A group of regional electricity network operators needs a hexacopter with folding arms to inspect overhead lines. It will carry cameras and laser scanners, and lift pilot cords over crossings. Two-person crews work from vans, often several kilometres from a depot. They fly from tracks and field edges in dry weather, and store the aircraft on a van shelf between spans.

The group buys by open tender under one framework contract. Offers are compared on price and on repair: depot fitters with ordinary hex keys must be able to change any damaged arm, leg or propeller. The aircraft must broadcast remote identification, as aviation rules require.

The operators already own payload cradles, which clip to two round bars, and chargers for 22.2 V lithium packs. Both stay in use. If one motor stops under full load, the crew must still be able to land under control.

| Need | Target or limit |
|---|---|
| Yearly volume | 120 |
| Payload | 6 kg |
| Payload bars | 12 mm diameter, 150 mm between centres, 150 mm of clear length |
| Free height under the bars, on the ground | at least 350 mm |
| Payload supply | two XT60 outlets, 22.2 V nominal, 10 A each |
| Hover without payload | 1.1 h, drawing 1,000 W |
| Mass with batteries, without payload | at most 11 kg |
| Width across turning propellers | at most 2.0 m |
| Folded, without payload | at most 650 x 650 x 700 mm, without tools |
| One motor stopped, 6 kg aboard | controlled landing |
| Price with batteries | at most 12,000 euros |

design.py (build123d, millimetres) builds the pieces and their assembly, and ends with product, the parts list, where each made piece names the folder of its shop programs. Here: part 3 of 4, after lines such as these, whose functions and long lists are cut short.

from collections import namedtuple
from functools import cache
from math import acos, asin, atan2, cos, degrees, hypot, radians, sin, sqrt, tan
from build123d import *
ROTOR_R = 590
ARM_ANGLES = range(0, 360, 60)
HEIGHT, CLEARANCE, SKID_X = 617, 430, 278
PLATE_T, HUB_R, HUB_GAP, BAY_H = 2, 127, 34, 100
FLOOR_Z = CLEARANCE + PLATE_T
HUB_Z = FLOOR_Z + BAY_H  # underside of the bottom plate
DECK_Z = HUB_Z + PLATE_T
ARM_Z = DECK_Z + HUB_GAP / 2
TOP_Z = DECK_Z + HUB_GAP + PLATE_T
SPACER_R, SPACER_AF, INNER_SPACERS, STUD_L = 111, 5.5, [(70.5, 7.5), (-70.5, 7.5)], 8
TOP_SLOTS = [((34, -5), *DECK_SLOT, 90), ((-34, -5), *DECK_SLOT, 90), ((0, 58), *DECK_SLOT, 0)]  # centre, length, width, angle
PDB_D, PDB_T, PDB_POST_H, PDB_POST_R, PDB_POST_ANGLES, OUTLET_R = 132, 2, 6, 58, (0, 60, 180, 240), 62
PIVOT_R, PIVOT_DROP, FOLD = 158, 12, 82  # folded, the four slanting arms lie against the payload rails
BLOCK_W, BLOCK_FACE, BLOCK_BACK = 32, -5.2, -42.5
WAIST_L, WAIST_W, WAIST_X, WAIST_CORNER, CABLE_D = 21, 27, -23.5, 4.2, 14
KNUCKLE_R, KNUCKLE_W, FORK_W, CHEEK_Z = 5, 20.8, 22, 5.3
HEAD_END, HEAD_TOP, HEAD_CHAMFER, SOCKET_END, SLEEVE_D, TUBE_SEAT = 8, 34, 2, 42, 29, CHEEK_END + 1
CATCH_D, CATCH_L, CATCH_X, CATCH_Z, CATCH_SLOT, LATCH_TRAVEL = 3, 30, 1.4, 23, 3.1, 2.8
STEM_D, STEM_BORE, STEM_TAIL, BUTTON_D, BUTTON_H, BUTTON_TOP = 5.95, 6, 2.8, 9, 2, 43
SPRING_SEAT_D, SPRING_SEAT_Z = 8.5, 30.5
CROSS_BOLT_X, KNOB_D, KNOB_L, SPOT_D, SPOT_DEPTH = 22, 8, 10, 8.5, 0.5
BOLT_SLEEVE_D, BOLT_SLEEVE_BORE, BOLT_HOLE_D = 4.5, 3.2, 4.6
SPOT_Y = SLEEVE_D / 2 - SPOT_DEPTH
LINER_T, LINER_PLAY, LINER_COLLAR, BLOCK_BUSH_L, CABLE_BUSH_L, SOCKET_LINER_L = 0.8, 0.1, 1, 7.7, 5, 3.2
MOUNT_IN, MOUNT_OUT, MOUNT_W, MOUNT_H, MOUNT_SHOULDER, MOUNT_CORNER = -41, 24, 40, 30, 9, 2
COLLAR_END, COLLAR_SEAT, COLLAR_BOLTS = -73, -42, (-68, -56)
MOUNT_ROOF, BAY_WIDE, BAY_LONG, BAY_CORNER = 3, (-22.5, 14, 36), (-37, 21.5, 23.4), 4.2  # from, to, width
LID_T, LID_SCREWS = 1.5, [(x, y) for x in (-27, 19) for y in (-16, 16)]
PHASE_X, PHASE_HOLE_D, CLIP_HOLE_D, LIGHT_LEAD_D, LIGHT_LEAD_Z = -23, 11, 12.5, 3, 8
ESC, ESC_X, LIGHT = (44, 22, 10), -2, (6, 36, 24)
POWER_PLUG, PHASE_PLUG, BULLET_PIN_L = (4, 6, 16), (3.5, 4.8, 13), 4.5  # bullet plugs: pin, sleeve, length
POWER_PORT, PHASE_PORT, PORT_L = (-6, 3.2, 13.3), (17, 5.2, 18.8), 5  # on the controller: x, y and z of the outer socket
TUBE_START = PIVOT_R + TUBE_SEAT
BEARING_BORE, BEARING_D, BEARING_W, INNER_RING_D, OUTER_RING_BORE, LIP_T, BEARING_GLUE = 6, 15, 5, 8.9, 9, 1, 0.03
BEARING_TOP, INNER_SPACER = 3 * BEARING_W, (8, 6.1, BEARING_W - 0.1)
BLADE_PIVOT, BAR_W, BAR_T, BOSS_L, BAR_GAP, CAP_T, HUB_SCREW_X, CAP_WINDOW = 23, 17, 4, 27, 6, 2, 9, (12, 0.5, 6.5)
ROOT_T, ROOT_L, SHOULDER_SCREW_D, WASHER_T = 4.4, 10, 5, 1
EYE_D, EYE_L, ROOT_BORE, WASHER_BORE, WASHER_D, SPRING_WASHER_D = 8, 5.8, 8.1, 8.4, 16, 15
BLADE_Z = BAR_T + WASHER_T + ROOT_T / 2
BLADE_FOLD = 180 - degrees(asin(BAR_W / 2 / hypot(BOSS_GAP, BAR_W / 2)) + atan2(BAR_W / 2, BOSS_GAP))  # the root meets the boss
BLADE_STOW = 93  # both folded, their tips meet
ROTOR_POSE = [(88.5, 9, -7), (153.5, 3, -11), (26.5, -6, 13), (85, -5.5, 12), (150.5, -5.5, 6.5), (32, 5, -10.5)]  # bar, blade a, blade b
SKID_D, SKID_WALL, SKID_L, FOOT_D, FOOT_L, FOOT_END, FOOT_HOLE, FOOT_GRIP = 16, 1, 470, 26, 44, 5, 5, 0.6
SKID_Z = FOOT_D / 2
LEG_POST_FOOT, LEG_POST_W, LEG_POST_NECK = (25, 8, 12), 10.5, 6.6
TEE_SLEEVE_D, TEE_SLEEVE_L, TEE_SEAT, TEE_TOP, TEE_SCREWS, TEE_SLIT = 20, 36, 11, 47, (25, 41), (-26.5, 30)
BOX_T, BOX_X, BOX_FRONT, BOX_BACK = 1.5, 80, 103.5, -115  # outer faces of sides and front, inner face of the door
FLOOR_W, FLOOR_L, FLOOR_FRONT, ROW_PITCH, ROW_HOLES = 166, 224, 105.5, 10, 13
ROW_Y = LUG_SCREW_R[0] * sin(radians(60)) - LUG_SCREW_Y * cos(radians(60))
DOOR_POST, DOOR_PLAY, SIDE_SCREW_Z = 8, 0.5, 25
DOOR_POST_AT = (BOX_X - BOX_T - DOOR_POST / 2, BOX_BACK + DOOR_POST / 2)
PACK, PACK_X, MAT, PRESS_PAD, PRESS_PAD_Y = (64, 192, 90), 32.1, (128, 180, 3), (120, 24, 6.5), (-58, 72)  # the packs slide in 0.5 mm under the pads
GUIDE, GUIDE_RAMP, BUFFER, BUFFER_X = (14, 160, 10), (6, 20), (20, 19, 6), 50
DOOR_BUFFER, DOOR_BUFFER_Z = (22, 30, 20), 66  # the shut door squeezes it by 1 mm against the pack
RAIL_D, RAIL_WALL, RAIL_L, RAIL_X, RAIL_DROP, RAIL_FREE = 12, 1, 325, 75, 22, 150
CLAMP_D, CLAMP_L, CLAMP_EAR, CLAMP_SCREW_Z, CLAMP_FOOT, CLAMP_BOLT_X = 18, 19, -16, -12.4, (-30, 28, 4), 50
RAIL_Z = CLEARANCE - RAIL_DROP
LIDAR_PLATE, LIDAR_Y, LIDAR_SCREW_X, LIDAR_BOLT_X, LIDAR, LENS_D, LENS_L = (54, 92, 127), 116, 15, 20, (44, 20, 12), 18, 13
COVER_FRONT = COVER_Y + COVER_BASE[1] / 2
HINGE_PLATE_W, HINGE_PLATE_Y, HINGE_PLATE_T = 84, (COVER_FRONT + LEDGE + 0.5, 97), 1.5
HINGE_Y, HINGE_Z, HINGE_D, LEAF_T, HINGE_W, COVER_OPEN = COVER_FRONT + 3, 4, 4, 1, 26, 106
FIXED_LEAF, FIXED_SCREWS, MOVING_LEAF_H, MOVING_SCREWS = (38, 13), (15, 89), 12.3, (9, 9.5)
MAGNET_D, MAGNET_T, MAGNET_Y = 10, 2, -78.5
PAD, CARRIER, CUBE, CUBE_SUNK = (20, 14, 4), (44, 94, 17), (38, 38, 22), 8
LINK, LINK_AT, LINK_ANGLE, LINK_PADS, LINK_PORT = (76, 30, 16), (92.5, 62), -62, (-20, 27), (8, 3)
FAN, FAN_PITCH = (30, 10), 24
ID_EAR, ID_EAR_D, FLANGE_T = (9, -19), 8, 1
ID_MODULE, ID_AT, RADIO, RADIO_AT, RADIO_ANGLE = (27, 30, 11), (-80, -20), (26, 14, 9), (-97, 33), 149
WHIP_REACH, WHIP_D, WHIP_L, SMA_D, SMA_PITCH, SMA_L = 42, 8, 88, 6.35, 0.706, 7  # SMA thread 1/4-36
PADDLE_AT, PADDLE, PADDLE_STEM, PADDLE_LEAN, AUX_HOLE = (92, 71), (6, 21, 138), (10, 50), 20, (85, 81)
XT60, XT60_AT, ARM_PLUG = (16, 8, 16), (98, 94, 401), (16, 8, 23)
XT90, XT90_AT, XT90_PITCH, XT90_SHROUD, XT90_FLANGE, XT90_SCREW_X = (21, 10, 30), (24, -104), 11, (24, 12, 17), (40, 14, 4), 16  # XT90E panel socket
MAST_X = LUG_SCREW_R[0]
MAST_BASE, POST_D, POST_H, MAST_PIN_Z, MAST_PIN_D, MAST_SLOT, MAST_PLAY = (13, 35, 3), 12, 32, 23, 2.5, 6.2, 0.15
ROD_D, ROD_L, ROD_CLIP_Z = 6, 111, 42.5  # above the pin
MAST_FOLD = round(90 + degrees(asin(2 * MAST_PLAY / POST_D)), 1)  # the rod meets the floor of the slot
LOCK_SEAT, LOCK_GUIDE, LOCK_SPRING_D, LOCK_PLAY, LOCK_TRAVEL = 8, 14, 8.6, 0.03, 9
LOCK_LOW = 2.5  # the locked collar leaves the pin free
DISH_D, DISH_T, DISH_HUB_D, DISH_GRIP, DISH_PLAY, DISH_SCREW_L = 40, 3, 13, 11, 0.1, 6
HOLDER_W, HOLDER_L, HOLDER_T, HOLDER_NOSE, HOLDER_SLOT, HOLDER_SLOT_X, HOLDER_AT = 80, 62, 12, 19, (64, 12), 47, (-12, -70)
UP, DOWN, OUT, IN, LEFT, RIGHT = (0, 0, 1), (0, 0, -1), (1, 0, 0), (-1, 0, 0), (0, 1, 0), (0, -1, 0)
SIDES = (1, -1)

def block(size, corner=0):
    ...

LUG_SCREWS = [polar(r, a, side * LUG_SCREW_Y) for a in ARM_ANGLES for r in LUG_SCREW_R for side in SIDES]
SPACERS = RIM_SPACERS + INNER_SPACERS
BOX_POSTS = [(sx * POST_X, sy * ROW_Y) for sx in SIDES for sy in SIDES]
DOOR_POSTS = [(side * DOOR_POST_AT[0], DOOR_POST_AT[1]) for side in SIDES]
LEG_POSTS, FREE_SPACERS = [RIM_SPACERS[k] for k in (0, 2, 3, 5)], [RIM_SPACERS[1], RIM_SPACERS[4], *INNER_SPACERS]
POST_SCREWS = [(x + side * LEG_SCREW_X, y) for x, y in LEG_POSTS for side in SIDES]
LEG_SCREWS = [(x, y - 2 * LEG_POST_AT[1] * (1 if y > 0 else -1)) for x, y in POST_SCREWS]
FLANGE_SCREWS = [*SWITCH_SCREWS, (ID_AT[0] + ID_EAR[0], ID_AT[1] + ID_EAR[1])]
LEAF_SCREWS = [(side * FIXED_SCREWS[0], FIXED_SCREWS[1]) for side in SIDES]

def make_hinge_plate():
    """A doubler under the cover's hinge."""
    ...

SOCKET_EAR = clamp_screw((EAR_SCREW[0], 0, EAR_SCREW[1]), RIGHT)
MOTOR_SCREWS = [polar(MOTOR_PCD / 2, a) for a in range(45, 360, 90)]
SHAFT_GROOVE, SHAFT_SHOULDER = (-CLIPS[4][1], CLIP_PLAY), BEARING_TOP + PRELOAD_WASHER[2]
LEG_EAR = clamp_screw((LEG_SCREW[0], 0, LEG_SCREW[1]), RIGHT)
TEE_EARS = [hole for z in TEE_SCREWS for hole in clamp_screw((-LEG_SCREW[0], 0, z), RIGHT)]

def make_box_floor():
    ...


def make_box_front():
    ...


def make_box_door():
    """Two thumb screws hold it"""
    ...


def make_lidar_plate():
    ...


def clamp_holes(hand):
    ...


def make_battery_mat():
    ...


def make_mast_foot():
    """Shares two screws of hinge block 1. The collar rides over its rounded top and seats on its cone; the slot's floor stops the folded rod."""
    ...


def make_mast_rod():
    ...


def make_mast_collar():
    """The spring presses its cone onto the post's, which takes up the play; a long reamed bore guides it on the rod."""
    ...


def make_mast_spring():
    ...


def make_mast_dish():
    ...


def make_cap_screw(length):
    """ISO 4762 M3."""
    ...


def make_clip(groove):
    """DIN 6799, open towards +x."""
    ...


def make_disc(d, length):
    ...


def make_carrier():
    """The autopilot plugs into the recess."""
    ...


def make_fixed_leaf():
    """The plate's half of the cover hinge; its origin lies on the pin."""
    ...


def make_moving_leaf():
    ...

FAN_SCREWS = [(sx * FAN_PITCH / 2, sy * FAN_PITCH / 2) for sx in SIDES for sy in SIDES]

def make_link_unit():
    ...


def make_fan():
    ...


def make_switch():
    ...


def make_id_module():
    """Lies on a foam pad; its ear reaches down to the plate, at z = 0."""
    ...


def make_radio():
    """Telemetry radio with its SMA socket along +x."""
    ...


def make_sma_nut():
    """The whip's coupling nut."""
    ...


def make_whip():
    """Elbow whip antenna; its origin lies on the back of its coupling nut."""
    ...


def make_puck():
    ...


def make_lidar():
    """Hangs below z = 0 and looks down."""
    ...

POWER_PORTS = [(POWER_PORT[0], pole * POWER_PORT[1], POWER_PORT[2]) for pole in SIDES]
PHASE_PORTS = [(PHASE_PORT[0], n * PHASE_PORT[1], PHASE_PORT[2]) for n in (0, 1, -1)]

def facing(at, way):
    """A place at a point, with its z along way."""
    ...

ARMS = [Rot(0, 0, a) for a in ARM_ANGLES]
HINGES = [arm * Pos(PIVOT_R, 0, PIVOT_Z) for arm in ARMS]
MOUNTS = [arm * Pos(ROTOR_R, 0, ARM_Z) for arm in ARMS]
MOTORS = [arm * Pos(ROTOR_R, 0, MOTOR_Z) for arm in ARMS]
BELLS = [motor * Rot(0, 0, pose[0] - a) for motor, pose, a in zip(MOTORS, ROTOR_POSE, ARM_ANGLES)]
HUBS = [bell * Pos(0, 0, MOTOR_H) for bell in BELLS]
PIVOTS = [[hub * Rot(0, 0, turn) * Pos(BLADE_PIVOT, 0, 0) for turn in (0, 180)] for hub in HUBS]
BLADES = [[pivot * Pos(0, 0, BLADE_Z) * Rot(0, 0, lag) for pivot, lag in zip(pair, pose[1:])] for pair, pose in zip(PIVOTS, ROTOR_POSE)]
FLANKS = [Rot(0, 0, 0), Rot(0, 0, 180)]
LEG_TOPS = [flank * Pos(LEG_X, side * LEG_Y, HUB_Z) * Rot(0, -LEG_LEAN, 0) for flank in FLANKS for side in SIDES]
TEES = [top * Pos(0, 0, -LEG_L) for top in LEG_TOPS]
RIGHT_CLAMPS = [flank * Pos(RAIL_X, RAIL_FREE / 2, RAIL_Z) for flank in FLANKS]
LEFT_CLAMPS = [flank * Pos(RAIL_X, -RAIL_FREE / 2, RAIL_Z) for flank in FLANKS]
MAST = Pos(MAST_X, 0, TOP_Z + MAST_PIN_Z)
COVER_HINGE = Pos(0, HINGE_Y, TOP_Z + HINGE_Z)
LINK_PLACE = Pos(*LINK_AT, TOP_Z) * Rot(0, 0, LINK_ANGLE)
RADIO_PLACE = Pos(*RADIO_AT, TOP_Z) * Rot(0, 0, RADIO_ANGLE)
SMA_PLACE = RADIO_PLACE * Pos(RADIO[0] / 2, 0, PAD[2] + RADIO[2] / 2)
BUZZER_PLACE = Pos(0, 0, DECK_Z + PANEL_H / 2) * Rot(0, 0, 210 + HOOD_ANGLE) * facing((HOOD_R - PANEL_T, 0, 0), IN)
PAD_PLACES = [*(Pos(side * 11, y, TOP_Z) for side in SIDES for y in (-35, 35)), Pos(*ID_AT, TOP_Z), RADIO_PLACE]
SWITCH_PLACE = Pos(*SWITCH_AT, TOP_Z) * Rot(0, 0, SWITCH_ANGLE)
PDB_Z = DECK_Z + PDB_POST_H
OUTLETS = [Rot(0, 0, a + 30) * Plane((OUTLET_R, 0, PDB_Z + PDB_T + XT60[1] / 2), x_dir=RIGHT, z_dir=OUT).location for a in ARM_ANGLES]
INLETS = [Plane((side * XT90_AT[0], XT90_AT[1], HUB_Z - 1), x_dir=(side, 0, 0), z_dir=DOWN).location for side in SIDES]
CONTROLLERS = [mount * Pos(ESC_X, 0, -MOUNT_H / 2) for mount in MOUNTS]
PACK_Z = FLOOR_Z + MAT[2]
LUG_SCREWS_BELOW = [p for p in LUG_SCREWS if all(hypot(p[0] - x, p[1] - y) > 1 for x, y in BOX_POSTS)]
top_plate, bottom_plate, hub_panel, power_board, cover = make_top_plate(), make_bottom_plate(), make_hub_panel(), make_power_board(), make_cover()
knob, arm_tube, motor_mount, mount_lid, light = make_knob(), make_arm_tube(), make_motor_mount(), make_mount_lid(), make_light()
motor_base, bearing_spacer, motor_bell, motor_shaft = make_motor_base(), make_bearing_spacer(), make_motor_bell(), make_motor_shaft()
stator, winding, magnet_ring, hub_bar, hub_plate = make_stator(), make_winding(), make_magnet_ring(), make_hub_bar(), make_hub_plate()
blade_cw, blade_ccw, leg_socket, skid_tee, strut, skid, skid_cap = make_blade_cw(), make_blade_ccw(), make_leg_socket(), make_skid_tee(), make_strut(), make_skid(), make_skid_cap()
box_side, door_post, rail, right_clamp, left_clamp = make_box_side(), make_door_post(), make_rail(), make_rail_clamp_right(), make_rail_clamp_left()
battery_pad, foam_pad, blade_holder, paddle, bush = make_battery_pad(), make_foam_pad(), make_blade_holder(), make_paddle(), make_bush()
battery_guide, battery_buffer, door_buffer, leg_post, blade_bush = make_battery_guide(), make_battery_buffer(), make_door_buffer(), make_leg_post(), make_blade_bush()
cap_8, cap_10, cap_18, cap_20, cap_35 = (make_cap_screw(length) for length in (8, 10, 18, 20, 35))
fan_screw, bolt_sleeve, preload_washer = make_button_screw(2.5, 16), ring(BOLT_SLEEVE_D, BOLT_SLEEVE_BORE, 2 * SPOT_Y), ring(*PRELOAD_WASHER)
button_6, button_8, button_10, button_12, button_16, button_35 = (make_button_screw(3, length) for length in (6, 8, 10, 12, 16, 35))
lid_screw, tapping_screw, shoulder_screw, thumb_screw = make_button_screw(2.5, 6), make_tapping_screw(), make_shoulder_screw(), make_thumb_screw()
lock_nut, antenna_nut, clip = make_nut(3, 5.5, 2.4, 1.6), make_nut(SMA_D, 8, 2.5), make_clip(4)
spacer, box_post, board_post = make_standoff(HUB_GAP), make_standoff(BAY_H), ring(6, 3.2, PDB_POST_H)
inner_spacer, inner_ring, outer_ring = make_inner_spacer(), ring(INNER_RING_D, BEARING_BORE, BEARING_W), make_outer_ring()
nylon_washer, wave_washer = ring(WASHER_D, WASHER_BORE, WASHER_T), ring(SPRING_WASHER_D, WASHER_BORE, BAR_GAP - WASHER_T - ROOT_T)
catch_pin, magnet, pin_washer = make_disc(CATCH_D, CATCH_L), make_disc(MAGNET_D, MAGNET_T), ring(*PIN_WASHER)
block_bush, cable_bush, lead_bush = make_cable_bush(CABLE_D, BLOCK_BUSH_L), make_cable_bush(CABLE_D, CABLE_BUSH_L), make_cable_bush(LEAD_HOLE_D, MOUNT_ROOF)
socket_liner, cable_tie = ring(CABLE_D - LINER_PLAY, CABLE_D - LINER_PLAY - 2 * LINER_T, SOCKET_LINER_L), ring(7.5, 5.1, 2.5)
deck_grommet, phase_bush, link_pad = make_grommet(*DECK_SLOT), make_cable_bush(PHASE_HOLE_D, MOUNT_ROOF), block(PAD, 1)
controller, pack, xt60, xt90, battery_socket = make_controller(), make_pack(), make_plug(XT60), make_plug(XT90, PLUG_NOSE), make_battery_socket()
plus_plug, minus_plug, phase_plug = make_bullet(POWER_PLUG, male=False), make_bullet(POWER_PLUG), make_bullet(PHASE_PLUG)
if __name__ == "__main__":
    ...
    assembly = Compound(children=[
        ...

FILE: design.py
        *[hinge * facing((CATCH_X, -CATCH_L / 2, CATCH_Z), LEFT) * catch_pin for hinge in HINGES],  # Catch pin
        *[hinge * facing(SOCKET_EAR[0].at, LEFT) * cap_10 for hinge in HINGES],  # Socket screw
        *[hinge * facing((CROSS_BOLT_X, -SPOT_Y, PIVOT_DROP), RIGHT) * button_35 for hinge in HINGES],  # Cross bolt
        *[hinge * facing((CROSS_BOLT_X, -SPOT_Y, PIVOT_DROP), LEFT) * bolt_sleeve for hinge in HINGES],  # Cross sleeve
        *[hinge * facing((CROSS_BOLT_X, SPOT_Y, PIVOT_DROP), LEFT) * knob for hinge in HINGES],  # Knob
        *[hinge * facing((x, 0, PIVOT_DROP), IN) * block_bush for hinge in HINGES for x in (BLOCK_BACK, WAIST_X + WAIST_L / 2)],  # Block bush
        *[hinge * facing((LINER_PLAY - KNUCKLE_R, 0, PIVOT_DROP), OUT) * socket_liner for hinge in HINGES],  # Socket liner
        *[arm * facing((r, 0, ARM_Z), side) * cable_bush for arm in ARMS for r, side in ((TUBE_START, OUT), (ROTOR_R + COLLAR_SEAT, IN))],  # Cable bush
        *[mount * facing((PHASE_X, 0, MOUNT_H / 2 - MOUNT_ROOF), DOWN) * phase_bush for mount in MOUNTS],  # Phase bush
        *[arm * Pos(TUBE_START, 0, ARM_Z) * Rot(0, 90, 0) * arm_tube for arm in ARMS],  # Arm tube
        *[mount * motor_mount for mount in MOUNTS],  # Motor mount
        *[mount * facing((x, SPOT_Y, 0), LEFT) * cap_35 for mount in MOUNTS for x in COLLAR_BOLTS],  # Collar bolt
        *[mount * facing((x, -SPOT_Y, 0), LEFT) * bolt_sleeve for mount in MOUNTS for x in COLLAR_BOLTS],  # Collar sleeve
        *[mount * facing((x, -SPOT_Y, 0), RIGHT) * lock_nut for mount in MOUNTS for x in COLLAR_BOLTS],  # Collar nut
        *[mount * Pos(0, 0, -MOUNT_H / 2 - LID_T) * mount_lid for mount in MOUNTS],  # Mount lid
        *[mount * facing((*p, -MOUNT_H / 2 - LID_T), DOWN) * lid_screw for mount in MOUNTS for p in LID_SCREWS],  # Lid screw
        *[place * controller for place in CONTROLLERS],  # Speed controller
        *[place * facing(POWER_PORTS[0], IN) * plus_plug for place in CONTROLLERS],  # Plus plug
        *[place * facing(POWER_PORTS[1], IN) * minus_plug for place in CONTROLLERS],  # Minus plug
        *[place * facing(port, IN) * phase_plug for place in CONTROLLERS for port in PHASE_PORTS],  # Phase plug
        *[MOUNTS[k] * Pos(MOUNT_OUT, 0, -2) * light for k in (1, 2)],  # Red light
        *[MOUNTS[k] * Pos(MOUNT_OUT, 0, -2) * light for k in (0, 3, 4, 5)],  # Green light

        *[motor * motor_base for motor in MOTORS],  # Motor base
        *[motor * facing((*p, -MOUNT_ROOF), DOWN) * cap_8 for motor in MOTORS for p in MOTOR_SCREWS],  # Motor screw
        *[motor * Pos(0, 0, z) * outer_ring for motor in MOTORS for z in (0, 2 * BEARING_W)],  # Outer ring
        *[motor * Pos(0, 0, z) * inner_ring for motor in MOTORS for z in (0, 2 * BEARING_W)],  # Inner ring
        *[motor * Pos(0, 0, BEARING_W) * bearing_spacer for motor in MOTORS],  # Bearing spacer
        *[motor * Pos(0, 0, BEARING_W) * inner_spacer for motor in MOTORS],  # Inner spacer
        *[motor * stator for motor in MOTORS],  # Stator
        *[motor * winding for motor in MOTORS],  # Winding
        *[bell * magnet_ring for bell in BELLS],  # Magnet ring
        *[bell * motor_bell for bell in BELLS],  # Motor bell
        *[bell * motor_shaft for bell in BELLS],  # Motor shaft
        *[motor * Pos(0, 0, BEARING_TOP) * preload_washer for motor in MOTORS],  # Preload washer
        *[motor * Pos(0, 0, SHAFT_GROOVE[0]) * clip for motor in MOTORS],  # Shaft clip
        *[hub * hub_bar for hub in HUBS],  # Hub bar
        *[hub * Pos(0, 0, BAR_T + BAR_GAP) * hub_plate for hub in HUBS],  # Hub plate
        *[hub * Pos(side * HUB_SCREW_X, 0, BAR_T + BAR_GAP + CAP_T) * cap_18 for hub in HUBS for side in SIDES],  # Hub screw
        *[pivot * Pos(0, 0, BAR_T + BAR_GAP + CAP_T) * shoulder_screw for pair in PIVOTS for pivot in pair],  # Blade screw
        *[pivot * Pos(0, 0, BAR_T) * nylon_washer for pair in PIVOTS for pivot in pair],  # Blade washer
        *[pivot * Pos(0, 0, BLADE_Z + ROOT_T / 2) * wave_washer for pair in PIVOTS for pivot in pair],  # Wave washer
        *[pivot * Pos(0, 0, BAR_T + (BAR_GAP - EYE_L) / 2) * blade_bush for pair in PIVOTS for pivot in pair],  # Blade bush
        *[place * blade_cw for pair in BLADES[0::2] for place in pair],  # Blade CW
        *[place * blade_ccw for pair in BLADES[1::2] for place in pair],  # Blade CCW

        *[top * leg_socket for top in LEG_TOPS],  # Leg socket
        *[Pos(*p, DECK_Z) * cap_8 for p in LEG_SCREWS],  # Leg screw
        *[Pos(*p, DECK_Z) * leg_post for p in LEG_POSTS],  # Leg post
        *[Pos(*p, DECK_Z + LEG_POST_FOOT[2]) * cap_20 for p in POST_SCREWS],  # Leg post screw
        *[top * facing(LEG_EAR[0].at, LEFT) * cap_10 for top in LEG_TOPS],  # Strut screw
        *[tee * Pos(0, 0, TEE_SEAT) * strut for tee in TEES],  # Strut
        *[tee * skid_tee for tee in TEES],  # Skid tee
        *[tee * facing(hole.at, LEFT) * cap_10 for tee in TEES for hole in TEE_EARS[::2]],  # Tee screw
        *[flank * facing((SKID_X, -SKID_L / 2, SKID_Z), LEFT) * skid for flank in FLANKS],  # Skid
        *[flank * facing((SKID_X, side * (SKID_L / 2 + FOOT_END), SKID_Z), (0, -side, 0)) * skid_cap for flank in FLANKS for side in SIDES],  # Skid cap

        Pos(0, 0, CLEARANCE) * make_box_floor(),  # Box floor-1
        *[Pos(x, 0, FLOOR_Z) * Plane.YZ.location * box_side for x in (BOX_X - BOX_T, -BOX_X)],  # Box side
        Pos(0, BOX_FRONT, FLOOR_Z) * Plane.XZ.location * make_box_front(),  # Box front-1
        Pos(0, BOX_BACK, FLOOR_Z) * Plane.XZ.location * make_box_door(),  # Box door-1
        *[facing((*p, HUB_Z), DOWN) * box_post for p in BOX_POSTS],  # Box post
        *[facing((*p, CLEARANCE - CLAMP_FOOT[2]), DOWN) * button_12 for p in BOX_POSTS],  # Post screw
        *[Pos(*p, FLOOR_Z) * door_post for p in DOOR_POSTS],  # Door post
        *[facing((side * BOX_X, DOOR_POST_AT[1], FLOOR_Z + SIDE_SCREW_Z), (side, 0, 0)) * button_8 for side in SIDES],  # Side screw
        *[facing((*p, z), way) * button_8 for z, way in ((DECK_Z, UP), (CLEARANCE, DOWN)) for p in DOOR_POSTS],  # Door post screw
        *[facing((x, BOX_BACK - BOX_T, FLOOR_Z + BAY_H / 2), RIGHT) * thumb_screw for x, _ in DOOR_POSTS],  # Thumb screw
        Pos(0, 0, FLOOR_Z) * make_battery_mat(),  # Battery mat-1
        *[Pos(0, y, HUB_Z - PRESS_PAD[2]) * battery_pad for y in PRESS_PAD_Y],  # Battery pad
        *[flank * Pos(BOX_X - BOX_T - GUIDE[0] / 2, 0, FLOOR_Z) * battery_guide for flank in FLANKS],  # Battery guide
        *[Pos(side * BUFFER_X, BOX_FRONT - BOX_T, FLOOR_Z + BAY_H / 2) * Rot(90, 0, 0) * battery_buffer for side in SIDES],  # Battery buffer
        *[Pos(side * BUFFER_X, BOX_BACK, PACK_Z + DOOR_BUFFER_Z) * Rot(-90, 0, 0) * door_buffer for side in SIDES],  # Door buffer
        *[Pos(side * PACK_X, 0, PACK_Z) * pack for side in SIDES],  # Battery
        *[inlet * xt90 for inlet in INLETS],  # Battery plug
        *[Pos(side * XT60_AT[0], *XT60_AT[1:]) * Rot(0, 0, 180) * xt60 for side in SIDES],  # Payload plug
        *[place * right_clamp for place in RIGHT_CLAMPS],  # Rail clamp right
        *[place * left_clamp for place in LEFT_CLAMPS],  # Rail clamp left
        *[Pos(sx * CLAMP_BOLT_X, sy * ROW_Y, FLOOR_Z) * button_6 for sx in SIDES for sy in SIDES],  # Clamp foot screw
        *[place * facing(clamp_holes(hand)[1][0].at, OUT) * cap_10 for hand, places in ((1, RIGHT_CLAMPS), (-1, LEFT_CLAMPS)) for place in places],  # Rail screw
        *[facing((side * RAIL_X, FLOOR_FRONT - (FLOOR_L + RAIL_L) / 2, RAIL_Z), LEFT) * rail for side in SIDES],  # Rail
        Pos(0, 0, CLEARANCE - PLATE_T) * make_lidar_plate(),  # Lidar plate-1
        Pos(0, LIDAR_Y, CLEARANCE - PLATE_T) * make_lidar(),  # Lidar-1
        *[Pos(side * LIDAR_SCREW_X, LIDAR_Y, CLEARANCE) * button_8 for side in SIDES],  # Lidar screw
        *[Pos(side * LIDAR_BOLT_X, ROW_Y, FLOOR_Z) * button_10 for side in SIDES],  # Lidar bolt
        *[facing((side * LIDAR_BOLT_X, ROW_Y, CLEARANCE - PLATE_T), DOWN) * lock_nut for side in SIDES],  # Lidar nut
        *[Pos(side * PADDLE_AT[0], PADDLE_AT[1], HUB_Z) * paddle for side in SIDES],  # Paddle antenna
        *[Pos(side * PADDLE_AT[0], PADDLE_AT[1], DECK_Z) * antenna_nut for side in SIDES],  # Antenna nut

        Pos(0, 0, TOP_Z) * cover,  # Cover-1
        Pos(0, 0, TOP_Z) * make_hinge_plate(),  # Hinge plate-1
        COVER_HINGE * make_fixed_leaf(),  # Fixed leaf-1
        COVER_HINGE * make_moving_leaf(),  # Moving leaf-1
        *[facing((side * MOVING_SCREWS[0], COVER_FRONT + LEAF_T, TOP_Z + MOVING_SCREWS[1]), LEFT) * tapping_screw for side in SIDES],  # Cover screw
        *[Pos(*p, TOP_Z + HINGE_PLATE_T + LEAF_T) * button_10 for p in LEAF_SCREWS],  # Leaf screw
        *[facing((*p, TOP_Z - PLATE_T), DOWN) * lock_nut for p in LEAF_SCREWS],  # Leaf nut
        *[Pos(0, MAGNET_Y, z) * magnet for z in (TOP_Z - PLATE_T, TOP_Z + 0.1)],  # Magnet
        *[place * foam_pad for place in PAD_PLACES],  # Foam pad
        Pos(0, 0, TOP_Z + PAD[2]) * make_carrier(),  # Carrier-1
        Pos(0, 0, TOP_Z + PAD[2] + CARRIER[2] - CUBE_SUNK) * block(CUBE, 2),  # Autopilot-1
        *[LINK_PLACE * Pos(x, 0, 0) * Rot(0, 0, 90) * link_pad for x in LINK_PADS],  # Link pad
        LINK_PLACE * Pos(0, 0, PAD[2]) * make_link_unit(),  # Link unit-1
        LINK_PLACE * Pos(0, 0, PAD[2] + LINK[2]) * make_fan(),  # Link fan-1
        *[LINK_PLACE * Pos(*p, PAD[2] + LINK[2] + FAN[1]) * fan_screw for p in FAN_SCREWS],  # Fan screw
        Pos(*ID_AT, TOP_Z) * make_id_module(),  # ID module-1
        SWITCH_PLACE * make_switch(),  # Safety switch-1
        *[Pos(*p, TOP_Z + FLANGE_T) * button_8 for p in FLANGE_SCREWS],  # Flange screw
        *[facing((*p, TOP_Z - PLATE_T), DOWN) * lock_nut for p in FLANGE_SCREWS],  # Flange nut
        RADIO_PLACE * Pos(0, 0, PAD[2]) * make_radio(),  # Radio-1
        SMA_PLACE * Rot(0, 90, 0) * make_sma_nut(),  # Whip nut-1
        SMA_PLACE * Pos(8, 0, 0) * make_whip(),  # Whip-1

        Pos(MAST_X, 0, TOP_Z) * make_mast_foot(),  # Mast foot-1
        *[Pos(*p, TOP_Z + MAST_BASE[2]) * cap_10 for p in LUG_SCREWS[:2]],  # Mast screw
        MAST * facing((-POST_D / 2, 0, 0), OUT) * make_disc(MAST_PIN_D, POST_D),  # Mast pin-1
        MAST * make_mast_rod(),  # Mast rod-1
        MAST * Pos(0, 0, LOCK_LOW) * make_mast_collar(),  # Mast collar-1
        MAST * Pos(0, 0, LOCK_LOW + LOCK_SEAT + LOCK_GUIDE) * make_mast_spring(),  # Mast spring-1
        MAST * Pos(0, 0, ROD_CLIP_Z) * make_clip(5),  # Mast clip-1
        MAST * Pos(0, 0, ROD_L) * make_mast_dish(),  # Mast dish-1
        MAST * facing((-ROD_D / 2 - DISH_SCREW_L, 0, ROD_L - DISH_GRIP / 2), IN) * make_cap_screw(DISH_SCREW_L),  # Dish screw-1
        MAST * Pos(0, 0, ROD_L + DISH_T) * make_puck(),  # Satellite puck-1
        *[Pos(HOLDER_AT[0] + k * (HOLDER_T + 1), HOLDER_AT[1], HOLDER_L) * Rot(0, 90, 0) * blade_holder for k in range(len(ARMS))],  # Blade holder
    ])

    CARBON, BLACK, NYLON, STEEL, ALUMINIUM = "#232325 plastic", "#1b1b1d paint", "#1d1d1f plastic", "stainless steel", "aluminium 6061-T6"
    ANODISED = "black anodised"

    def made(name, material, finish, **more):
        return {name: {"folder": name.lower().replace(" ", "_"), "material": material, "finish": finish, **more}}

    def standard(size, *names):
        return {name: {"bought": size, "finish": STEEL} for name in names}

    def unit(name, sold_as, finish, material, grams, **more):
        return {name: {"bought": sold_as, "finish": finish, "material": material, "grams": grams, **more}}

    def thread(male, start, end, d=3, pitch=0.5, x=0):
        return {"male": male, "d": d, "pitch": pitch, "from": [x, 0, start], "to": [x, 0, end]}

    def copies(name, count, group=0):
        return [f"{name}-{group * count + n + 1}" for n in range(count)]

    def point(place, *p):
        return [round(v, 3) for v in (place * Pos(*p)).position]

    def way(place, *direction):
        return [round(v, 5) for v in (place * Pos(*direction)).position - place.position]

    def put(names, come, travel, place=Location()):
        return {"put": [names] if isinstance(names, str) else names, "from": way(place, *come), "travel": travel}

    def group(name, first, *steps):
        return {"group": name, "steps": [{"put": [first] if isinstance(first, str) else first}, *steps]}

    def cable(d, colour, *runs):
        """Each run is a body, a place, and points in that place."""
        stops = [(body, Vector(point(place, *p))) for body, place, points in runs for p in points]
        ways = [(stops[min(n + 1, len(stops) - 1)][1] - p).normalized() + (p - stops[max(n - 1, 0)][1]).normalized() if 0 < n < len(stops) - 1
                else (stops[1][1] - p if n == 0 else p - stops[-2][1]) for n, (_, p) in enumerate(stops)]
        return {"d": d, "finish": f"{colour} rubber", "through": [[body, list(p), [round(v, 4) for v in w.normalized()]] for (body, p), w in zip(stops, ways)]}

    MOTOR_KIT = "frameless outrunner motor 6007, 320 rpm/V, 24 slots, 28 poles, 22.2 V, 30 A steady, 40 A peak"
    AUTOPILOT = "cube autopilot on ADS-B carrier board, 5 V 2.5 W"
    LINK_KIT = "2.4 GHz control and video link with fan, 5 V 4 W"
    WHIP_KIT = "915 MHz elbow whip antenna, SMA"
    pieces = {}
    for entry in [
        *(made(name, "phenolic laminate", CARBON) for name in ("Top plate", "Bottom plate", "Box floor", "Box side", "Box front", "Box door", "Lidar plate", "Hinge plate",
                                                                "Arm tube", "Strut", "Skid", "Rail")),
        *(made(name, "PA12", NYLON) for name in ("Cover", "Hub panel", "Display panel", "Buzzer panel")),
        *(made(name, "aluminium 7075-T6", ANODISED) for name in ("Hinge block", "Arm socket", "Motor bell", "Hub bar", "Leg post", "Mast foot", "Mast rod")),
        *(made(name, ALUMINIUM, ANODISED) for name in ("Knob", "Motor mount", "Mount lid", "Motor base", "Hub plate", "Leg socket", "Skid tee", "Door post",
                                                    "Rail clamp right", "Rail clamp left", "Mast collar", "Mast dish")),
        *(made(name, ALUMINIUM, "aluminium") for name in ("Bearing spacer", "Inner spacer")), made("Blade bush", "phosphor bronze", "bronze"),
        made("Latch button", "stainless steel 303", STEEL), *(made(name, "stainless steel 420", STEEL) for name in ("Pivot pin", "Motor shaft")),
        *(made(name, "stainless steel 304", STEEL) for name in ("Latch spring", "Mast spring")),
        *(made(name, "PA6-GF30", "#29292c plastic") for name in ("Blade CW", "Blade CCW")),
        made("Skid cap", "rubber EPDM", "black rubber"),
        *(made(name, "foam", "#1f1f1f plastic") for name in ("Foam pad", "Battery mat", "Battery pad", "Battery guide", "Battery buffer", "Door buffer", "Blade holder")),
        made("Power board", "FR4", "green plastic"),
        standard("ISO4762 M3x8", "Top screw", "Motor screw", "Leg screw"), standard("ISO4762 M3x10", "Socket screw", "Strut screw", "Tee screw", "Rail screw", "Mast screw"),
        standard("ISO4762 M3x6", "Dish screw"), standard("ISO4762 M3x18", "Hub screw"), standard("ISO4762 M3x20", "Leg post screw"),
        standard("ISO7380 M2.5x16", "Fan screw"), standard("ISO7380 M3x6", "Clamp foot screw", "Inlet screw"),
        standard("ISO7380 M3x8", "Bottom screw", "Door post screw", "Side screw", "Lidar screw", "Flange screw"), standard("ISO7380 M3x10", "Lidar bolt", "Leaf screw"),
        standard("ISO7380 M3x12", "Post screw"), standard("ISO7380 M3x16", "Board screw"), standard("ISO7380 M3x35", "Cross bolt"), standard("ISO4762 M3x35", "Collar bolt"), standard("ISO7380 M2.5x6", "Lid screw", "Pin screw"),
        standard("ISO10511 M3", "Spacer nut", "Board nut", "Collar nut", "Lidar nut", "Leaf nut", "Flange nut"), standard("TAPPING 2.2x6.5", "Cover screw"),
        standard("DIN6799 4", "Shaft clip"), standard("DIN6799 5", "Mast clip"),
        unit("Catch pin", "hardened stainless dowel pin ISO 8734 C1, 3 x 30", STEEL, "stainless steel 420", 1.6),
        unit("Mast pin", "hardened stainless dowel pin ISO 8734 C1, 2.5 x 12", STEEL, "stainless steel 420", 0.5),
        standard("BEARING 696", "Outer ring", "Inner ring"), standard("MAGNET 10x2", "Magnet"),
        unit("Blade washer", "nylon washer 8.4 x 16 x 1", "white plastic", "PA6", 0.2),
        unit("Pin washer", "stainless washer 2.7 x 8 x 0.8", STEEL, STEEL, 0.3),
        *(unit(name, "round spacer 4.5 x 3.2 x 28", "aluminium", "aluminium", 0.6) for name in ("Cross sleeve", "Collar sleeve")),
        unit("Preload washer", "wave washer 6.1 x 8 x 0.15, free height 0.9, 25 N/mm", STEEL, "stainless spring steel", 0.03, flexible=True),
        unit("Spacer", "hexagon standoff M3 x 34, male-female", BLACK, "aluminium", 2.3, threads=[thread(True, 0, -STUD_L), thread(False, HUB_GAP, HUB_GAP - STUD_L - 1)]),
        unit("Box post", "hexagon standoff M3 x 100, male-female", BLACK, "aluminium", 7, threads=[thread(True, 0, -STUD_L), thread(False, BAY_H, BAY_H - STUD_L - 1)]),
        unit("Board post", "nylon spacer 3.2 x 6", "white plastic", "PA6", 0.2),
        unit("Bush", "flanged bronze plain bearing with PTFE lining, 5 x 6 x 6, flange 10 x 0.5, 250 MPa", "bronze", "phosphor bronze", 0.6),
        unit("Wave washer", "curved spring washer 8.4 x 15 x 0.4, free height 1.3, 85 N/mm", STEEL, "stainless spring steel", 0.4, flexible=True),
        unit("Block bush", "nylon cable bush for a 14 mm hole, 7.7 long", NYLON, "PA6", 0.4), unit("Cable bush", "nylon cable bush for a 14 mm hole, 5 long", NYLON, "PA6", 0.3),
        unit("Socket liner", "nylon cable bush for a 14 mm hole, without collar", NYLON, "PA6", 0.1), unit("Cable tie", "cable tie 2.5 mm", NYLON, "PA6", 0.1),
        unit("Phase bush", "nylon cable bush for an 11 mm hole", NYLON, "PA6", 0.2), unit("Lead bush", "nylon cable bush for a 7 mm hole", NYLON, "PA6", 0.1),
        unit("Deck grommet", "edge grommet for a 60 x 13 slot", NYLON, "PA6", 0.5),
        unit("Link pad", "self-adhesive hook-and-loop fastener, a mated pair 20 x 14", NYLON, "PA6", 0.5),
        unit("Blade screw", "low-head shoulder screw 5 x 8, M4, with locking patch", STEEL, STEEL, 2.3, threads=[thread(True, -BAR_GAP - CAP_T, -BAR_GAP - CAP_T - BAR_T, 4, 0.7)]),
        unit("Thumb screw", "knurled thumb screw DIN 464 M3 x 8, with locking patch", BLACK, "aluminium", 1.3, threads=[thread(True, 0, -8)]),
        unit("Stator", MOTOR_KIT, "dark grey paint", "electrical steel", 50), unit("Winding", MOTOR_KIT, "copper", "copper", 30), unit("Magnet ring", MOTOR_KIT, BLACK, "steel", 41),
        unit("Speed controller", "sensorless motor controller, 6S 60 A, with 5 V outlet, its phase current limit set to 40 A", "dark grey plastic", "FR4", 28),
        unit("Red light", "LED position light, red, 5 V 0.5 W", "#d8283a plastic", "PC", 6), unit("Green light", "LED position light, green, 5 V 0.5 W", "#2fae62 plastic", "PC", 6),
        unit("Battery", "lithium-ion battery pack 6S 22.2 V 27 Ah, with protection, thermistor and pull loop", "#30343c plastic", "lithium-ion cells", 2333),
        unit("Battery socket", "XT90E panel socket, 90 A", "#f0b81e plastic", "PA6", 10,
             threads=[thread(False, -PLATE_T - 1, -PLATE_T - 1 - XT90_FLANGE[2], x=side * XT90_SCREW_X) for side in SIDES]),
        unit("Battery plug", "XT90 anti-spark plug, 90 A", "#f0b81e plastic", "PA6", 9), unit("Payload plug", "XT60 socket, 30 A", "#f0b81e plastic", "PA6", 4),
        unit("Arm outlet", "XT60PW board socket, 60 A", "#f0b81e plastic", "PA6", 4), unit("Arm plug", "XT60 plug, 60 A", "#f0b81e plastic", "PA6", 4),
        unit("Plus plug", "4 mm bullet plug, female, sleeved, 70 A", "dark red plastic", "brass", 1.5), unit("Minus plug", "4 mm bullet plug, male, sleeved, 70 A", NYLON, "brass", 1.5),
        unit("Phase plug", "3.5 mm bullet plug, male, sleeved, 50 A", NYLON, "brass", 0.8),
        unit("Carrier", AUTOPILOT, NYLON, "ABS", 40), unit("Autopilot", AUTOPILOT, "#e8701a paint", "aluminium", 34),
        unit("Link unit", LINK_KIT, "#0f3f5a paint", "aluminium", 68,
             threads=[{**thread(False, 0, 0, 2.5, 0.45), "from": [x, y, LINK[2]], "to": [x, y, LINK[2] - 8]} for x, y in FAN_SCREWS]),
        unit("Link fan", LINK_KIT, NYLON, "PBT", 7),
        unit("ID module", "remote identification module, 5 V 0.3 W", NYLON, "ABS", 12), unit("Radio", "915 MHz telemetry radio, 5 V 0.5 W", NYLON, "ABS", 9,
             threads=[{**thread(True, 0, 0, SMA_D, SMA_PITCH), "from": [RADIO[0] / 2, 0, RADIO[2] / 2], "to": [RADIO[0] / 2 + SMA_L, 0, RADIO[2] / 2]}]),
        unit("Whip nut", WHIP_KIT, "brass", "brass", 2, threads=[thread(False, 0, SMA_L + 1, SMA_D, SMA_PITCH)]), unit("Whip", WHIP_KIT, NYLON, "TPE", 7),
        unit("Paddle antenna", "2.4 GHz paddle antenna, SMA bulkhead", NYLON, "ABS", 16, threads=[thread(True, 0, SMA_L, SMA_D, SMA_PITCH)]),
        unit("Antenna nut", "SMA bulkhead nut", "brass", "brass", 0.6, threads=[thread(False, 0, 2.5, SMA_D, SMA_PITCH)]),
        unit("Safety switch", "lit safety push button, 3.3 V", NYLON, "ABS", 3), unit("Buzzer", "piezo buzzer 12 mm, 5 V", NYLON, "ABS", 2),
        unit("Display", "OLED status display, 5 V 0.1 W", "#101418 plastic", "glass", 5), unit("Satellite puck", "GNSS receiver and compass, CAN, 5 V 0.5 W", "#23262a plastic", "ABS", 49),
        unit("Lidar", "laser rangefinder 40 m, 5 V 0.7 W", NYLON, "ABS", 22, threads=[thread(False, 0, -7, x=side * LIDAR_SCREW_X) for side in SIDES]),
        unit("Fixed leaf", "miniature butt hinge 26 mm", BLACK, STEEL, 4), unit("Moving leaf", "miniature butt hinge 26 mm", STEEL, STEEL, 2),
    ]:
        pieces.update(entry)

    ROTORS = range(len(ARMS))
    LIGHTS = ["Green light-1", "Red light-1", "Red light-2", "Green light-2", "Green light-3", "Green light-4"]
    SPIN = [-1, 1] * 3  # neighbours turn opposite ways
    WORLD = Location()
    bodies, joins, joints, stops, springs, cables, hinge_steps, arm_steps, propeller_steps = {"frame": ["Bottom plate-1"]}, [], [], [], [], [], [], [], []
    stow_rotors, stow_blades = {}, {}

    for k in ROTORS:
        n, hinge, mount, arm, rotor = k + 1, HINGES[k], MOUNTS[k], f"arm {k + 1}", f"rotor {k + 1}"
        blades = copies("Blade CCW" if k % 2 else "Blade CW", 2, k // 2)
        bushes, outer, inner, wave, eyes, sleeves = (copies(name, 2, k) for name in ("Bush", "Outer ring", "Inner ring", "Wave washer", "Blade bush", "Collar sleeve"))
        bullets = [f"Plus plug-{n}", f"Minus plug-{n}", *copies("Phase plug", 3, k)]
        liners = [*copies("Block bush", 2, k), *copies("Cable bush", 2, k)]
        bodies[arm] = [*(f"{name}-{n}" for name in ("Arm socket", "Latch spring", "Socket screw", "Cross bolt", "Knob", "Arm tube", "Motor mount", "Mount lid", "Speed controller",
                                                    "Cross sleeve", "Socket liner", "Phase bush", "Motor base", "Bearing spacer", "Stator", "Winding")),
                       *bushes, *liners[2:], *outer, *sleeves, *bullets, *copies("Collar bolt", 2, k), *copies("Collar nut", 2, k), *copies("Lid screw", 4, k), *copies("Motor screw", 4, k), LIGHTS[k]]
        bodies[f"button {n}"] = [f"Latch button-{n}", f"Catch pin-{n}"]
        bodies[rotor] = [*(f"{name}-{n}" for name in ("Motor bell", "Magnet ring", "Motor shaft", "Inner spacer", "Preload washer", "Shaft clip", "Hub bar", "Hub plate")),
                         *inner, *wave, *copies("Hub screw", 2, k), *copies("Blade screw", 2, k), *copies("Blade washer", 2, k)]
        joins += [[f"Arm socket-{n}", f"Arm tube-{n}", "clamp"], [f"Catch pin-{n}", f"Latch button-{n}", "press"], [f"Speed controller-{n}", f"Mount lid-{n}", "glue"],
                  [LIGHTS[k], f"Motor mount-{n}", "glue"], [f"Stator-{n}", f"Motor base-{n}", "glue"], [f"Magnet ring-{n}", f"Motor bell-{n}", "glue"],
                  [f"Motor shaft-{n}", f"Motor bell-{n}", "press"], *([name, f"Arm socket-{n}", "press"] for name in bushes),
                  *([name, f"Motor base-{n}", "glue"] for name in outer), [f"Motor mount-{n}", f"Arm tube-{n}", "glue"], *([eye, blade, "glue"] for eye, blade in zip(eyes, blades)),
                  *([name, f"{wall}-{n}", "glue"] for name, wall in zip(liners, ("Hinge block", "Hinge block", "Arm socket", "Motor mount"))),
                  [f"Socket liner-{n}", f"Arm socket-{n}", "glue"], [f"Phase bush-{n}", f"Motor mount-{n}", "glue"]]

        # For folding, the hub bar is turned across the arm and both blades are laid along it.
        turn = (ARM_ANGLES[k] + 90 - ROTOR_POSE[k][0] + 90) % 180 - 90
        a_on_left = (ROTOR_POSE[k][0] + turn - ARM_ANGLES[k]) % 360 < 180
        stowed = {f"blade {n}{tag}": (BLADE_STOW if left else -BLADE_STOW) - lag for tag, left, lag in zip("ab", (a_on_left, not a_on_left), ROTOR_POSE[k][1:])}
        stow_rotors[rotor] = turn
        stow_blades.update(stowed)
        joints += [
            {"name": f"fold {n}", "type": "hinge", "on": "frame", "moves": arm, "at": point(hinge, 0, 0, 0), "axis": way(hinge, *LEFT), "range": [0, FOLD],
             "after": {f"latch {n}": LATCH_TRAVEL, rotor: turn, **stowed}, "holds_by": [f"Catch pin-{n}", f"Hinge block-{n}"]},
            {"name": f"latch {n}", "type": "slide", "on": arm, "moves": f"button {n}", "at": point(hinge, CATCH_X, 0, CATCH_Z), "axis": DOWN, "range": [0, LATCH_TRAVEL]},
            {"name": rotor, "type": "hinge", "on": arm, "moves": rotor, "at": point(MOTORS[k], 0, 0, BEARING_TOP / 2), "axis": UP}]
        for tag, blade, eye, washer, place, lag in zip("ab", blades, eyes, wave, BLADES[k], ROTOR_POSE[k][1:]):
            name = f"blade {n}{tag}"
            bodies[name] = [blade, eye]
            propeller_steps.append(group(name, blade, put(eye, UP, 10)))
            joints.append({"name": name, "type": "hinge", "on": rotor, "moves": name, "at": point(place, 0, 0, 0), "axis": UP,
                           "range": [round(end - lag, 1) for end in (-BLADE_FOLD, BLADE_FOLD)], "holds_by": [washer, blade]})
            stops += [{"joint": name, "at": end, "between": [blade, f"Hub bar-{n}"]} for end in joints[-1]["range"]]
        stops += [{"joint": f"fold {n}", "at": end, "between": [f"Arm socket-{n}", f"Hinge block-{n}"]} for end in (0, FOLD)]
        stops += [{"joint": f"latch {n}", "at": end, "between": [f"Catch pin-{n}", f"Arm socket-{n}"]} for end in (0, LATCH_TRAVEL)]
        springs.append({"copy": f"Latch spring-{n}", "from": [arm, point(hinge, CATCH_X, 0, SPRING_SEAT_Z)], "to": [f"button {n}", point(hinge, CATCH_X, 0, BUTTON_TOP - BUTTON_H)]})

        hinge_steps += [put(liners[0], IN, 10, hinge), {"put": [liners[1]], "path": [way(hinge, -WAIST_L / 2, 0, 0), [0, 0, HUB_GAP]]}]
        arm_steps += [
            group(f"bell {n}", f"Motor bell-{n}", put(f"Motor shaft-{n}", UP, 32), put(f"Magnet ring-{n}", DOWN, 25)),
            group(f"motor {n}", f"Motor base-{n}", put([outer[1], inner[1]], DOWN, 20), put([f"Bearing spacer-{n}", f"Inner spacer-{n}"], DOWN, 15), put([outer[0], inner[0]], DOWN, 10),
                  put([f"Stator-{n}", f"Winding-{n}"], UP, 20), put(f"Preload washer-{n}", UP, 10), put(f"@bell {n}", UP, 25), put(f"Shaft clip-{n}", IN, 40, mount)),
            group(f"socket {n}", f"Arm socket-{n}", put(bushes[0], LEFT, 12, hinge), put(bushes[1], RIGHT, 12, hinge), put(liners[2], OUT, 40, hinge),
                  put(f"Socket liner-{n}", IN, 10, hinge)),
            group(arm, f"Motor mount-{n}", put(liners[3], IN, 40, mount), put(f"Phase bush-{n}", DOWN, 35), put(f"@motor {n}", UP, 10),
                  put(copies("Motor screw", 4, k), DOWN, 40), put(LIGHTS[k], OUT, 10, mount), put(f"Arm tube-{n}", IN, 35, mount),
                  put(sleeves, LEFT, 32, mount), put(copies("Collar bolt", 2, k), LEFT, 40, mount), put(copies("Collar nut", 2, k), RIGHT, 10, mount),
                  put(f"@socket {n}", IN, 40, mount), put(f"Cross sleeve-{n}", RIGHT, 32, hinge), put(f"Cross bolt-{n}", RIGHT, 40, hinge), put(f"Knob-{n}", LEFT, 10, hinge),
                  put(f"Socket screw-{n}", LEFT, 15, hinge)),
            put(f"@{arm}", OUT, 25, hinge), put(f"Pivot pin-{n}", RIGHT, 40, hinge), put(f"Pin washer-{n}", LEFT, 10, hinge), put(f"Pin screw-{n}", LEFT, 15, hinge),
            put(f"Latch spring-{n}", UP, 10), put(f"Latch button-{n}", UP, 25), put(f"Catch pin-{n}", LEFT, 35, hinge),
            # The finished lead is threaded outwards from the hub, its 6 mm bullets first, and is plugged into the controller before the lid goes up.
            put(f"Arm plug-{n}", UP, 10, OUTLETS[k]), group(f"lid {n}", f"Mount lid-{n}", put(f"Speed controller-{n}", UP, 10), put(bullets, IN, 6, mount)),
            put(f"@lid {n}", DOWN, 25), put(copies("Lid screw", 4, k), DOWN, 10)]
        propeller_steps += [put(f"Hub bar-{n}", UP, 10), put(copies("Blade washer", 2, k), UP, 10), put([f"@blade {n}{tag}" for tag in "ab"], UP, 15), put(wave, UP, 10),
                            put(f"Hub plate-{n}", UP, 10), put(copies("Hub screw", 2, k), UP, 22), put(copies("Blade screw", 2, k), UP, 16)]

    bodies.update({"mast": ["Mast rod-1", "Mast spring-1", "Mast clip-1", "Mast dish-1", "Dish screw-1", "Satellite puck-1"], "mast collar": ["Mast collar-1"],
                   "cover": ["Cover-1", "Moving leaf-1", *copies("Cover screw", 2), "Magnet-2"]})
    joints += [
        {"name": "mast", "type": "hinge", "on": "frame", "moves": "mast", "at": point(MAST, 0, 0, 0), "axis": OUT, "range": [0, MAST_FOLD],
         "after": {"mast lock": LOCK_TRAVEL}, "holds_by": ["Mast collar-1", "Mast foot-1"]},
        {"name": "mast lock", "type": "slide", "on": "mast", "moves": "mast collar", "at": point(MAST, 0, 0, LOCK_SEAT), "axis": UP, "range": [0, LOCK_TRAVEL]},
        {"name": "cover", "type": "hinge", "on": "frame", "moves": "cover", "at": point(COVER_HINGE, 0, 0, 0), "axis": IN, "range": [0, COVER_OPEN],
         "holds_by": "hand"}]  # shut, the two magnets hold it; open, it leans past its dead centre
    stops += [{"joint": "mast", "at": MAST_FOLD, "between": ["Mast rod-1", "Mast foot-1"]}, {"joint": "mast lock", "at": 0, "between": ["Mast collar-1", "Mast foot-1"]},
              {"joint": "mast lock", "at": LOCK_TRAVEL, "between": ["Mast collar-1", "Mast clip-1"]}, {"joint": "cover", "at": 0, "between": ["Cover-1", "Top plate-1"]}]
    springs.append({"copy": "Mast spring-1", "from": ["mast collar", point(MAST, 0, 0, LOCK_LOW + LOCK_SEAT + LOCK_GUIDE)], "to": ["mast", point(MAST, 0, 0, ROD_CLIP_Z)]})

    ON_PADS = ["Carrier-1"] * 4 + ["ID module-1", "Radio-1"]
    joins += [*([pad, other, "glue"] for pad, carried in zip(copies("Foam pad", len(ON_PADS)), ON_PADS) for other in ("Top plate-1", carried)),
              *([pad, other, "glue"] for pad in copies("Link pad", 2) for other in ("Top plate-1", "Link unit-1")),  # the pairs pull apart, and bare the screw under the link
              ["Magnet-1", "Top plate-1", "glue"], ["Magnet-2", "Cover-1", "glue"],
              ["Display-1", "Display panel-1", "glue"], ["Buzzer-1", "Buzzer panel-1", "glue"], ["Mast pin-1", "Mast foot-1", "press"],
              ["Satellite puck-1", "Mast dish-1", "glue"], ["Battery mat-1", "Box floor-1", "glue"],
              *([pad, "Bottom plate-1", "glue"] for pad in copies("Battery pad", 2)), *([guide, "Box floor-1", "glue"] for guide in copies("Battery guide", 2)),
              *([pad, wall, "glue"] for name, wall in (("Battery buffer", "Box front-1"), ("Door buffer", "Box door-1")) for pad in copies(name, 2)),
              *([wall, "Box floor-1", "glue"] for wall in (*copies("Box side", 2), "Box front-1")), *([name, "Top plate-1", "glue"] for name in copies("Deck grommet", 3)),
              *([name, "Bottom plate-1", "glue"] for name in copies("Lead bush", 3)), ["Lead bush-4", "Lidar plate-1", "glue"],
              *([plug, "Power board-1", "solder"] for plug in copies("Arm outlet", 6)),
              ["Autopilot-1", "Carrier-1", "press"],  # sold as one, plugged together and screwed from inside the carrier
              *([f"{fitting}-{n}", f"Strut-{n}", "clamp"] for fitting in ("Leg socket", "Skid tee") for n in range(1, 5)),
              *([f"{fitting}-{n + 1}", f"Skid-{n // 2 + 1}", how] for fitting, how in (("Skid tee", "glue"), ("Skid cap", "press")) for n in range(4)),
              *([f"Rail clamp {hand}-{n}", f"Rail-{n}", "clamp"] for hand in ("right", "left") for n in (1, 2))]

    gear_steps = []
    for side, flank in enumerate(FLANKS):
        tees, caps, struts, lean = copies("Skid tee", 2, side), copies("Skid cap", 2, side), copies("Strut", 2, side), LEG_TOPS[2 * side]
        gear_steps += [
            group(f"leg {side + 1}", f"Skid-{side + 1}", put(tees[0], LEFT, SKID_L / 2, flank), put(tees[1], RIGHT, SKID_L / 2, flank), put(caps[0], LEFT, 45, flank), put(caps[1], RIGHT, 45, flank),
                  put(struts, UP, 45, lean), put(copies("Tee screw", 4, side), LEFT, 15, flank)),
            put(f"@leg {side + 1}", DOWN, 45, lean), put(copies("Strut screw", 2, side), LEFT, 15, flank)]

    order = [
        {"put": ["Bottom plate-1"]}, put(copies("Lead bush", 3), UP, 10), put(copies("Hinge block", 6), UP, 10), *hinge_steps,
        put(copies("Bottom screw", len(LUG_SCREWS_BELOW)), DOWN, 12), put(copies("Box post", 4), DOWN, 12),
        put(copies("Leg socket", 4), DOWN, 10), put(copies("Leg screw", 8), UP, 12), put(copies("Leg post", 4), UP, 10), put(copies("Leg post screw", 8), UP, 45),
        put(copies("Spacer", 4), UP, 12), put(copies("Spacer nut", 4), DOWN, 10),
        put(copies("Board screw", 4), DOWN, 20), put(copies("Board post", 4), UP, 18), group("board", "Power board-1", put(copies("Arm outlet", 6), UP, 10)),
        put("@board", UP, 40), put(copies("Board nut", 4), UP, 10), put(copies("Battery socket", 2), UP, 10), put(copies("Inlet screw", 4), DOWN, 10),
        put(copies("Door post", 2), DOWN, 10), put(copies("Door post screw", 2), UP, 45), put(copies("Battery pad", 2), DOWN, 10),
        group("floor", "Box floor-1", put(copies("Rail clamp right", 2) + copies("Rail clamp left", 2), DOWN, 10), put(copies("Clamp foot screw", 4), UP, 10),
              put("Lidar plate-1", DOWN, 10), put("Lead bush-4", DOWN, 10), put(copies("Lidar bolt", 2), UP, 14), put(copies("Lidar nut", 2), DOWN, 10), put("Lidar-1", DOWN, 10), put(copies("Lidar screw", 2), UP, 12),
              put("Battery mat-1", UP, 10), put(copies("Box side", 2), UP, 10), put("Box front-1", UP, 10),
              put(copies("Battery guide", 2), UP, 10), put(copies("Battery buffer", 2), RIGHT, 10)),
        put("@floor", DOWN, 110), put(copies("Post screw", 4), DOWN, 14), put(copies("Door post screw", 2, 1), DOWN, 12), put("Side screw-1", OUT, 12), put("Side screw-2", IN, 12),
        put(["Rail-1", "Rail-2"], LEFT, RAIL_L), put(["Rail screw-1", "Rail screw-3"], OUT, 15), put(["Rail screw-2", "Rail screw-4"], IN, 15),
        *gear_steps, put(copies("Paddle antenna", 2), DOWN, 12), put(copies("Antenna nut", 2), UP, 10), put(copies("Cable tie", 2), UP, 10),
        *arm_steps, put(copies("Hub panel", 4), UP, 40),
        group("display", "Display panel-1", put("Display-1", LEFT, 20)), put("@display", UP, 40),
        group("buzzer", "Buzzer panel-1", put("Buzzer-1", UP, 20, BUZZER_PLACE)), put("@buzzer", UP, 40),
        group("cover", "Cover-1", put("Magnet-2", DOWN, 6), put(["Moving leaf-1", "Fixed leaf-1"], LEFT, 10), put(copies("Cover screw", 2), LEFT, 10)),
        group("deck", "Top plate-1", put("Magnet-1", DOWN, 6), put(copies("Deck grommet", 3), UP, 10), put(copies("Foam pad", len(ON_PADS)), UP, 10), put(["Carrier-1", "Autopilot-1"], UP, 10),
              put("Hinge plate-1", UP, 10), put("@cover", UP, 50), put(copies("Leaf screw", 2), UP, 12), put(copies("Leaf nut", 2), DOWN, 10),
              put(["ID module-1", "Safety switch-1"], UP, 10), put(copies("Flange screw", 3), UP, 20), put(copies("Flange nut", 3), DOWN, 10)),
        put("@deck", UP, 15), put(copies("Top screw", len(LUG_SCREWS) - 2 + len(SPACERS)), UP, 12), put("Mast foot-1", UP, 10), put(copies("Mast screw", 2), UP, 15),
        group("mast", "Mast rod-1", put("Mast collar-1", UP, ROD_L + 5), put("Mast spring-1", UP, ROD_L), put("Mast clip-1", IN, 10)),
        put("@mast", UP, 15), put("Mast pin-1", OUT, 15), put("Mast dish-1", UP, 15), put("Dish screw-1", IN, 10), put("Satellite puck-1", UP, 10),
        put(copies("Link pad", 2), UP, 10), put(["Link unit-1", "Link fan-1"], UP, 10), put(copies("Fan screw", 4), UP, 20), put("Radio-1", UP, 10), put(["Whip nut-1", "Whip-1"], OUT, 12, RADIO_PLACE),
        *propeller_steps, put(copies("Payload plug", 2), DOWN, 10),
        *(put(name, RIGHT, 220) for name in copies("Battery", 2)), put(copies("Battery plug", 2), DOWN, 10),  # each plug comes in with its pack, on the pack's own lead
        group("door", "Box door-1", put(copies("Door buffer", 2), LEFT, 10)), put("@door", RIGHT, 23), put(copies("Thumb screw", 2), RIGHT, 12), *(put(name, UP, 15) for name in copies("Blade holder", 6))]

    # Rails and what they feed:
    #   22.2 V (25.2 V full), 45 A in an empty hover, 95 A at full load, 180 A at peak thrust, which the autopilot holds to 160 A: two packs > XT90 plugs and sockets > 10 AWG leads > power board > its shunts.
    #   Each motor: power board > XT60 > two 12 AWG wires through hinge and tube > bullets > its 60 A controller > bullets > three 14 AWG phases.
    #   The controller holds the phase current to 40 A. That is 4,300 rpm at three quarters of the pack's voltage, so an arm draws 30 A at most.
    #   Payload, 22.2 V 10 A: power board > a 15 A blade fuse each, changed through the slots under the cover > 20 A screw terminals
    #   > thin-walled 1.5 mm2 leads > two XT60 sockets beside the box.
    #   5 V 3 A, three times, each from its own fuse and converter: one to the link unit and its fan, and one to each of the autopilot carrier's two power inputs,
    #   of which it takes whichever is sound. The first of these leads also brings the packs' voltage and current, for the capacity failsafe.
    #   The carrier feeds and reads the puck, rangefinder, radio, ID module, display, buzzer and safety switch, and talks to the link unit.
    #   Each controller takes its pulse signal from the carrier, and feeds its position light with 5 V.
    #   The safety switch stops the pulses to all six controllers; the XT90 plugs isolate the packs. There are no brakes or encoders.
    #   The link unit's supply is a pair of single cores. Other 5 V and signal leads have several cores, and are drawn as one cable each; their small keyed plugs aren't drawn
    #   From hub to mount, each arm's three leads lie in one braided sleeve, which isn't drawn
    DECK, BOARD, FLOOR = Pos(0, 0, TOP_Z), Pos(0, 0, PDB_Z + PDB_T), Pos(0, 0, DECK_Z)
    PORT_X, PORT_Z, SLOT_X = CARRIER[0] / 2, PAD[2] + 7, TOP_SLOTS[0][0][0]
    ESC_TOP, ROOF = ESC[2] - MOUNT_H / 2, MOUNT_H / 2 - MOUNT_ROOF
    POWER_END, PHASE_END = ESC_X + POWER_PORT[0] - POWER_PLUG[2], ESC_X + PHASE_PORT[0] - PHASE_PLUG[2]
    PHASE_BOWS = [  # the phase leads' slack lies on both sides of the power plugs
        [(-3.5, -1.5, 4), (-12.5, -12, 3), (-19, -12, 3), (-24.5, -6, 6.5)],
        [(-2.5, 6.5, 3.5), (-11.5, 15, 1), (-18.5, 14, 2), (-23, 4.5, 6.5)],
        [(-1, -6, 3.5), (-12.5, -13, -1), (-19.5, -10.5, -0.5), (-22.5, -2, 6)]]

    def down_the_slot(side, y):
        return [(side * PORT_X, y, PORT_Z), (side * (SLOT_X - 3.5), y, PORT_Z - 3.5), (side * SLOT_X, y, -1), (side * (SLOT_X + 3), y * 1.1, -8.5)]

    def along_the_arm(k, d, y, z, side):
        """Through hinge block, socket and tube, over or under the bolts' smooth sleeves. It snakes in the tube, which gives the 21 mm that folding draws out."""
        level, start, end = ARMS[k] * Pos(0, y, ARM_Z), PIVOT_R + SOCKET_END, ROTOR_R + COLLAR_END - 10
        dip, slack = side * ((BOLT_SLEEVE_D + d) / 2 + 0.5), [(start + (end - start) * n / 12, 0, z + (-5.3 if n % 2 else 6.7)) for n in range(1, 12)]
        return [("frame", level, [(PIVOT_R + BLOCK_BACK, 0, z), (PIVOT_R + WAIST_X, 0, z + 1), (PIVOT_R + BLOCK_FACE - 8, 0, z)]),
                (f"arm {k + 1}", level, [(TUBE_START - 3, 0, z + side * 0.4), (PIVOT_R + CROSS_BOLT_X + 1, 0, dip), *slack, *((ROTOR_R + x, 0, dip) for x in COLLAR_BOLTS),
                                         (ROTOR_R + COLLAR_SEAT + 1, 0, z + side * 0.4)])]
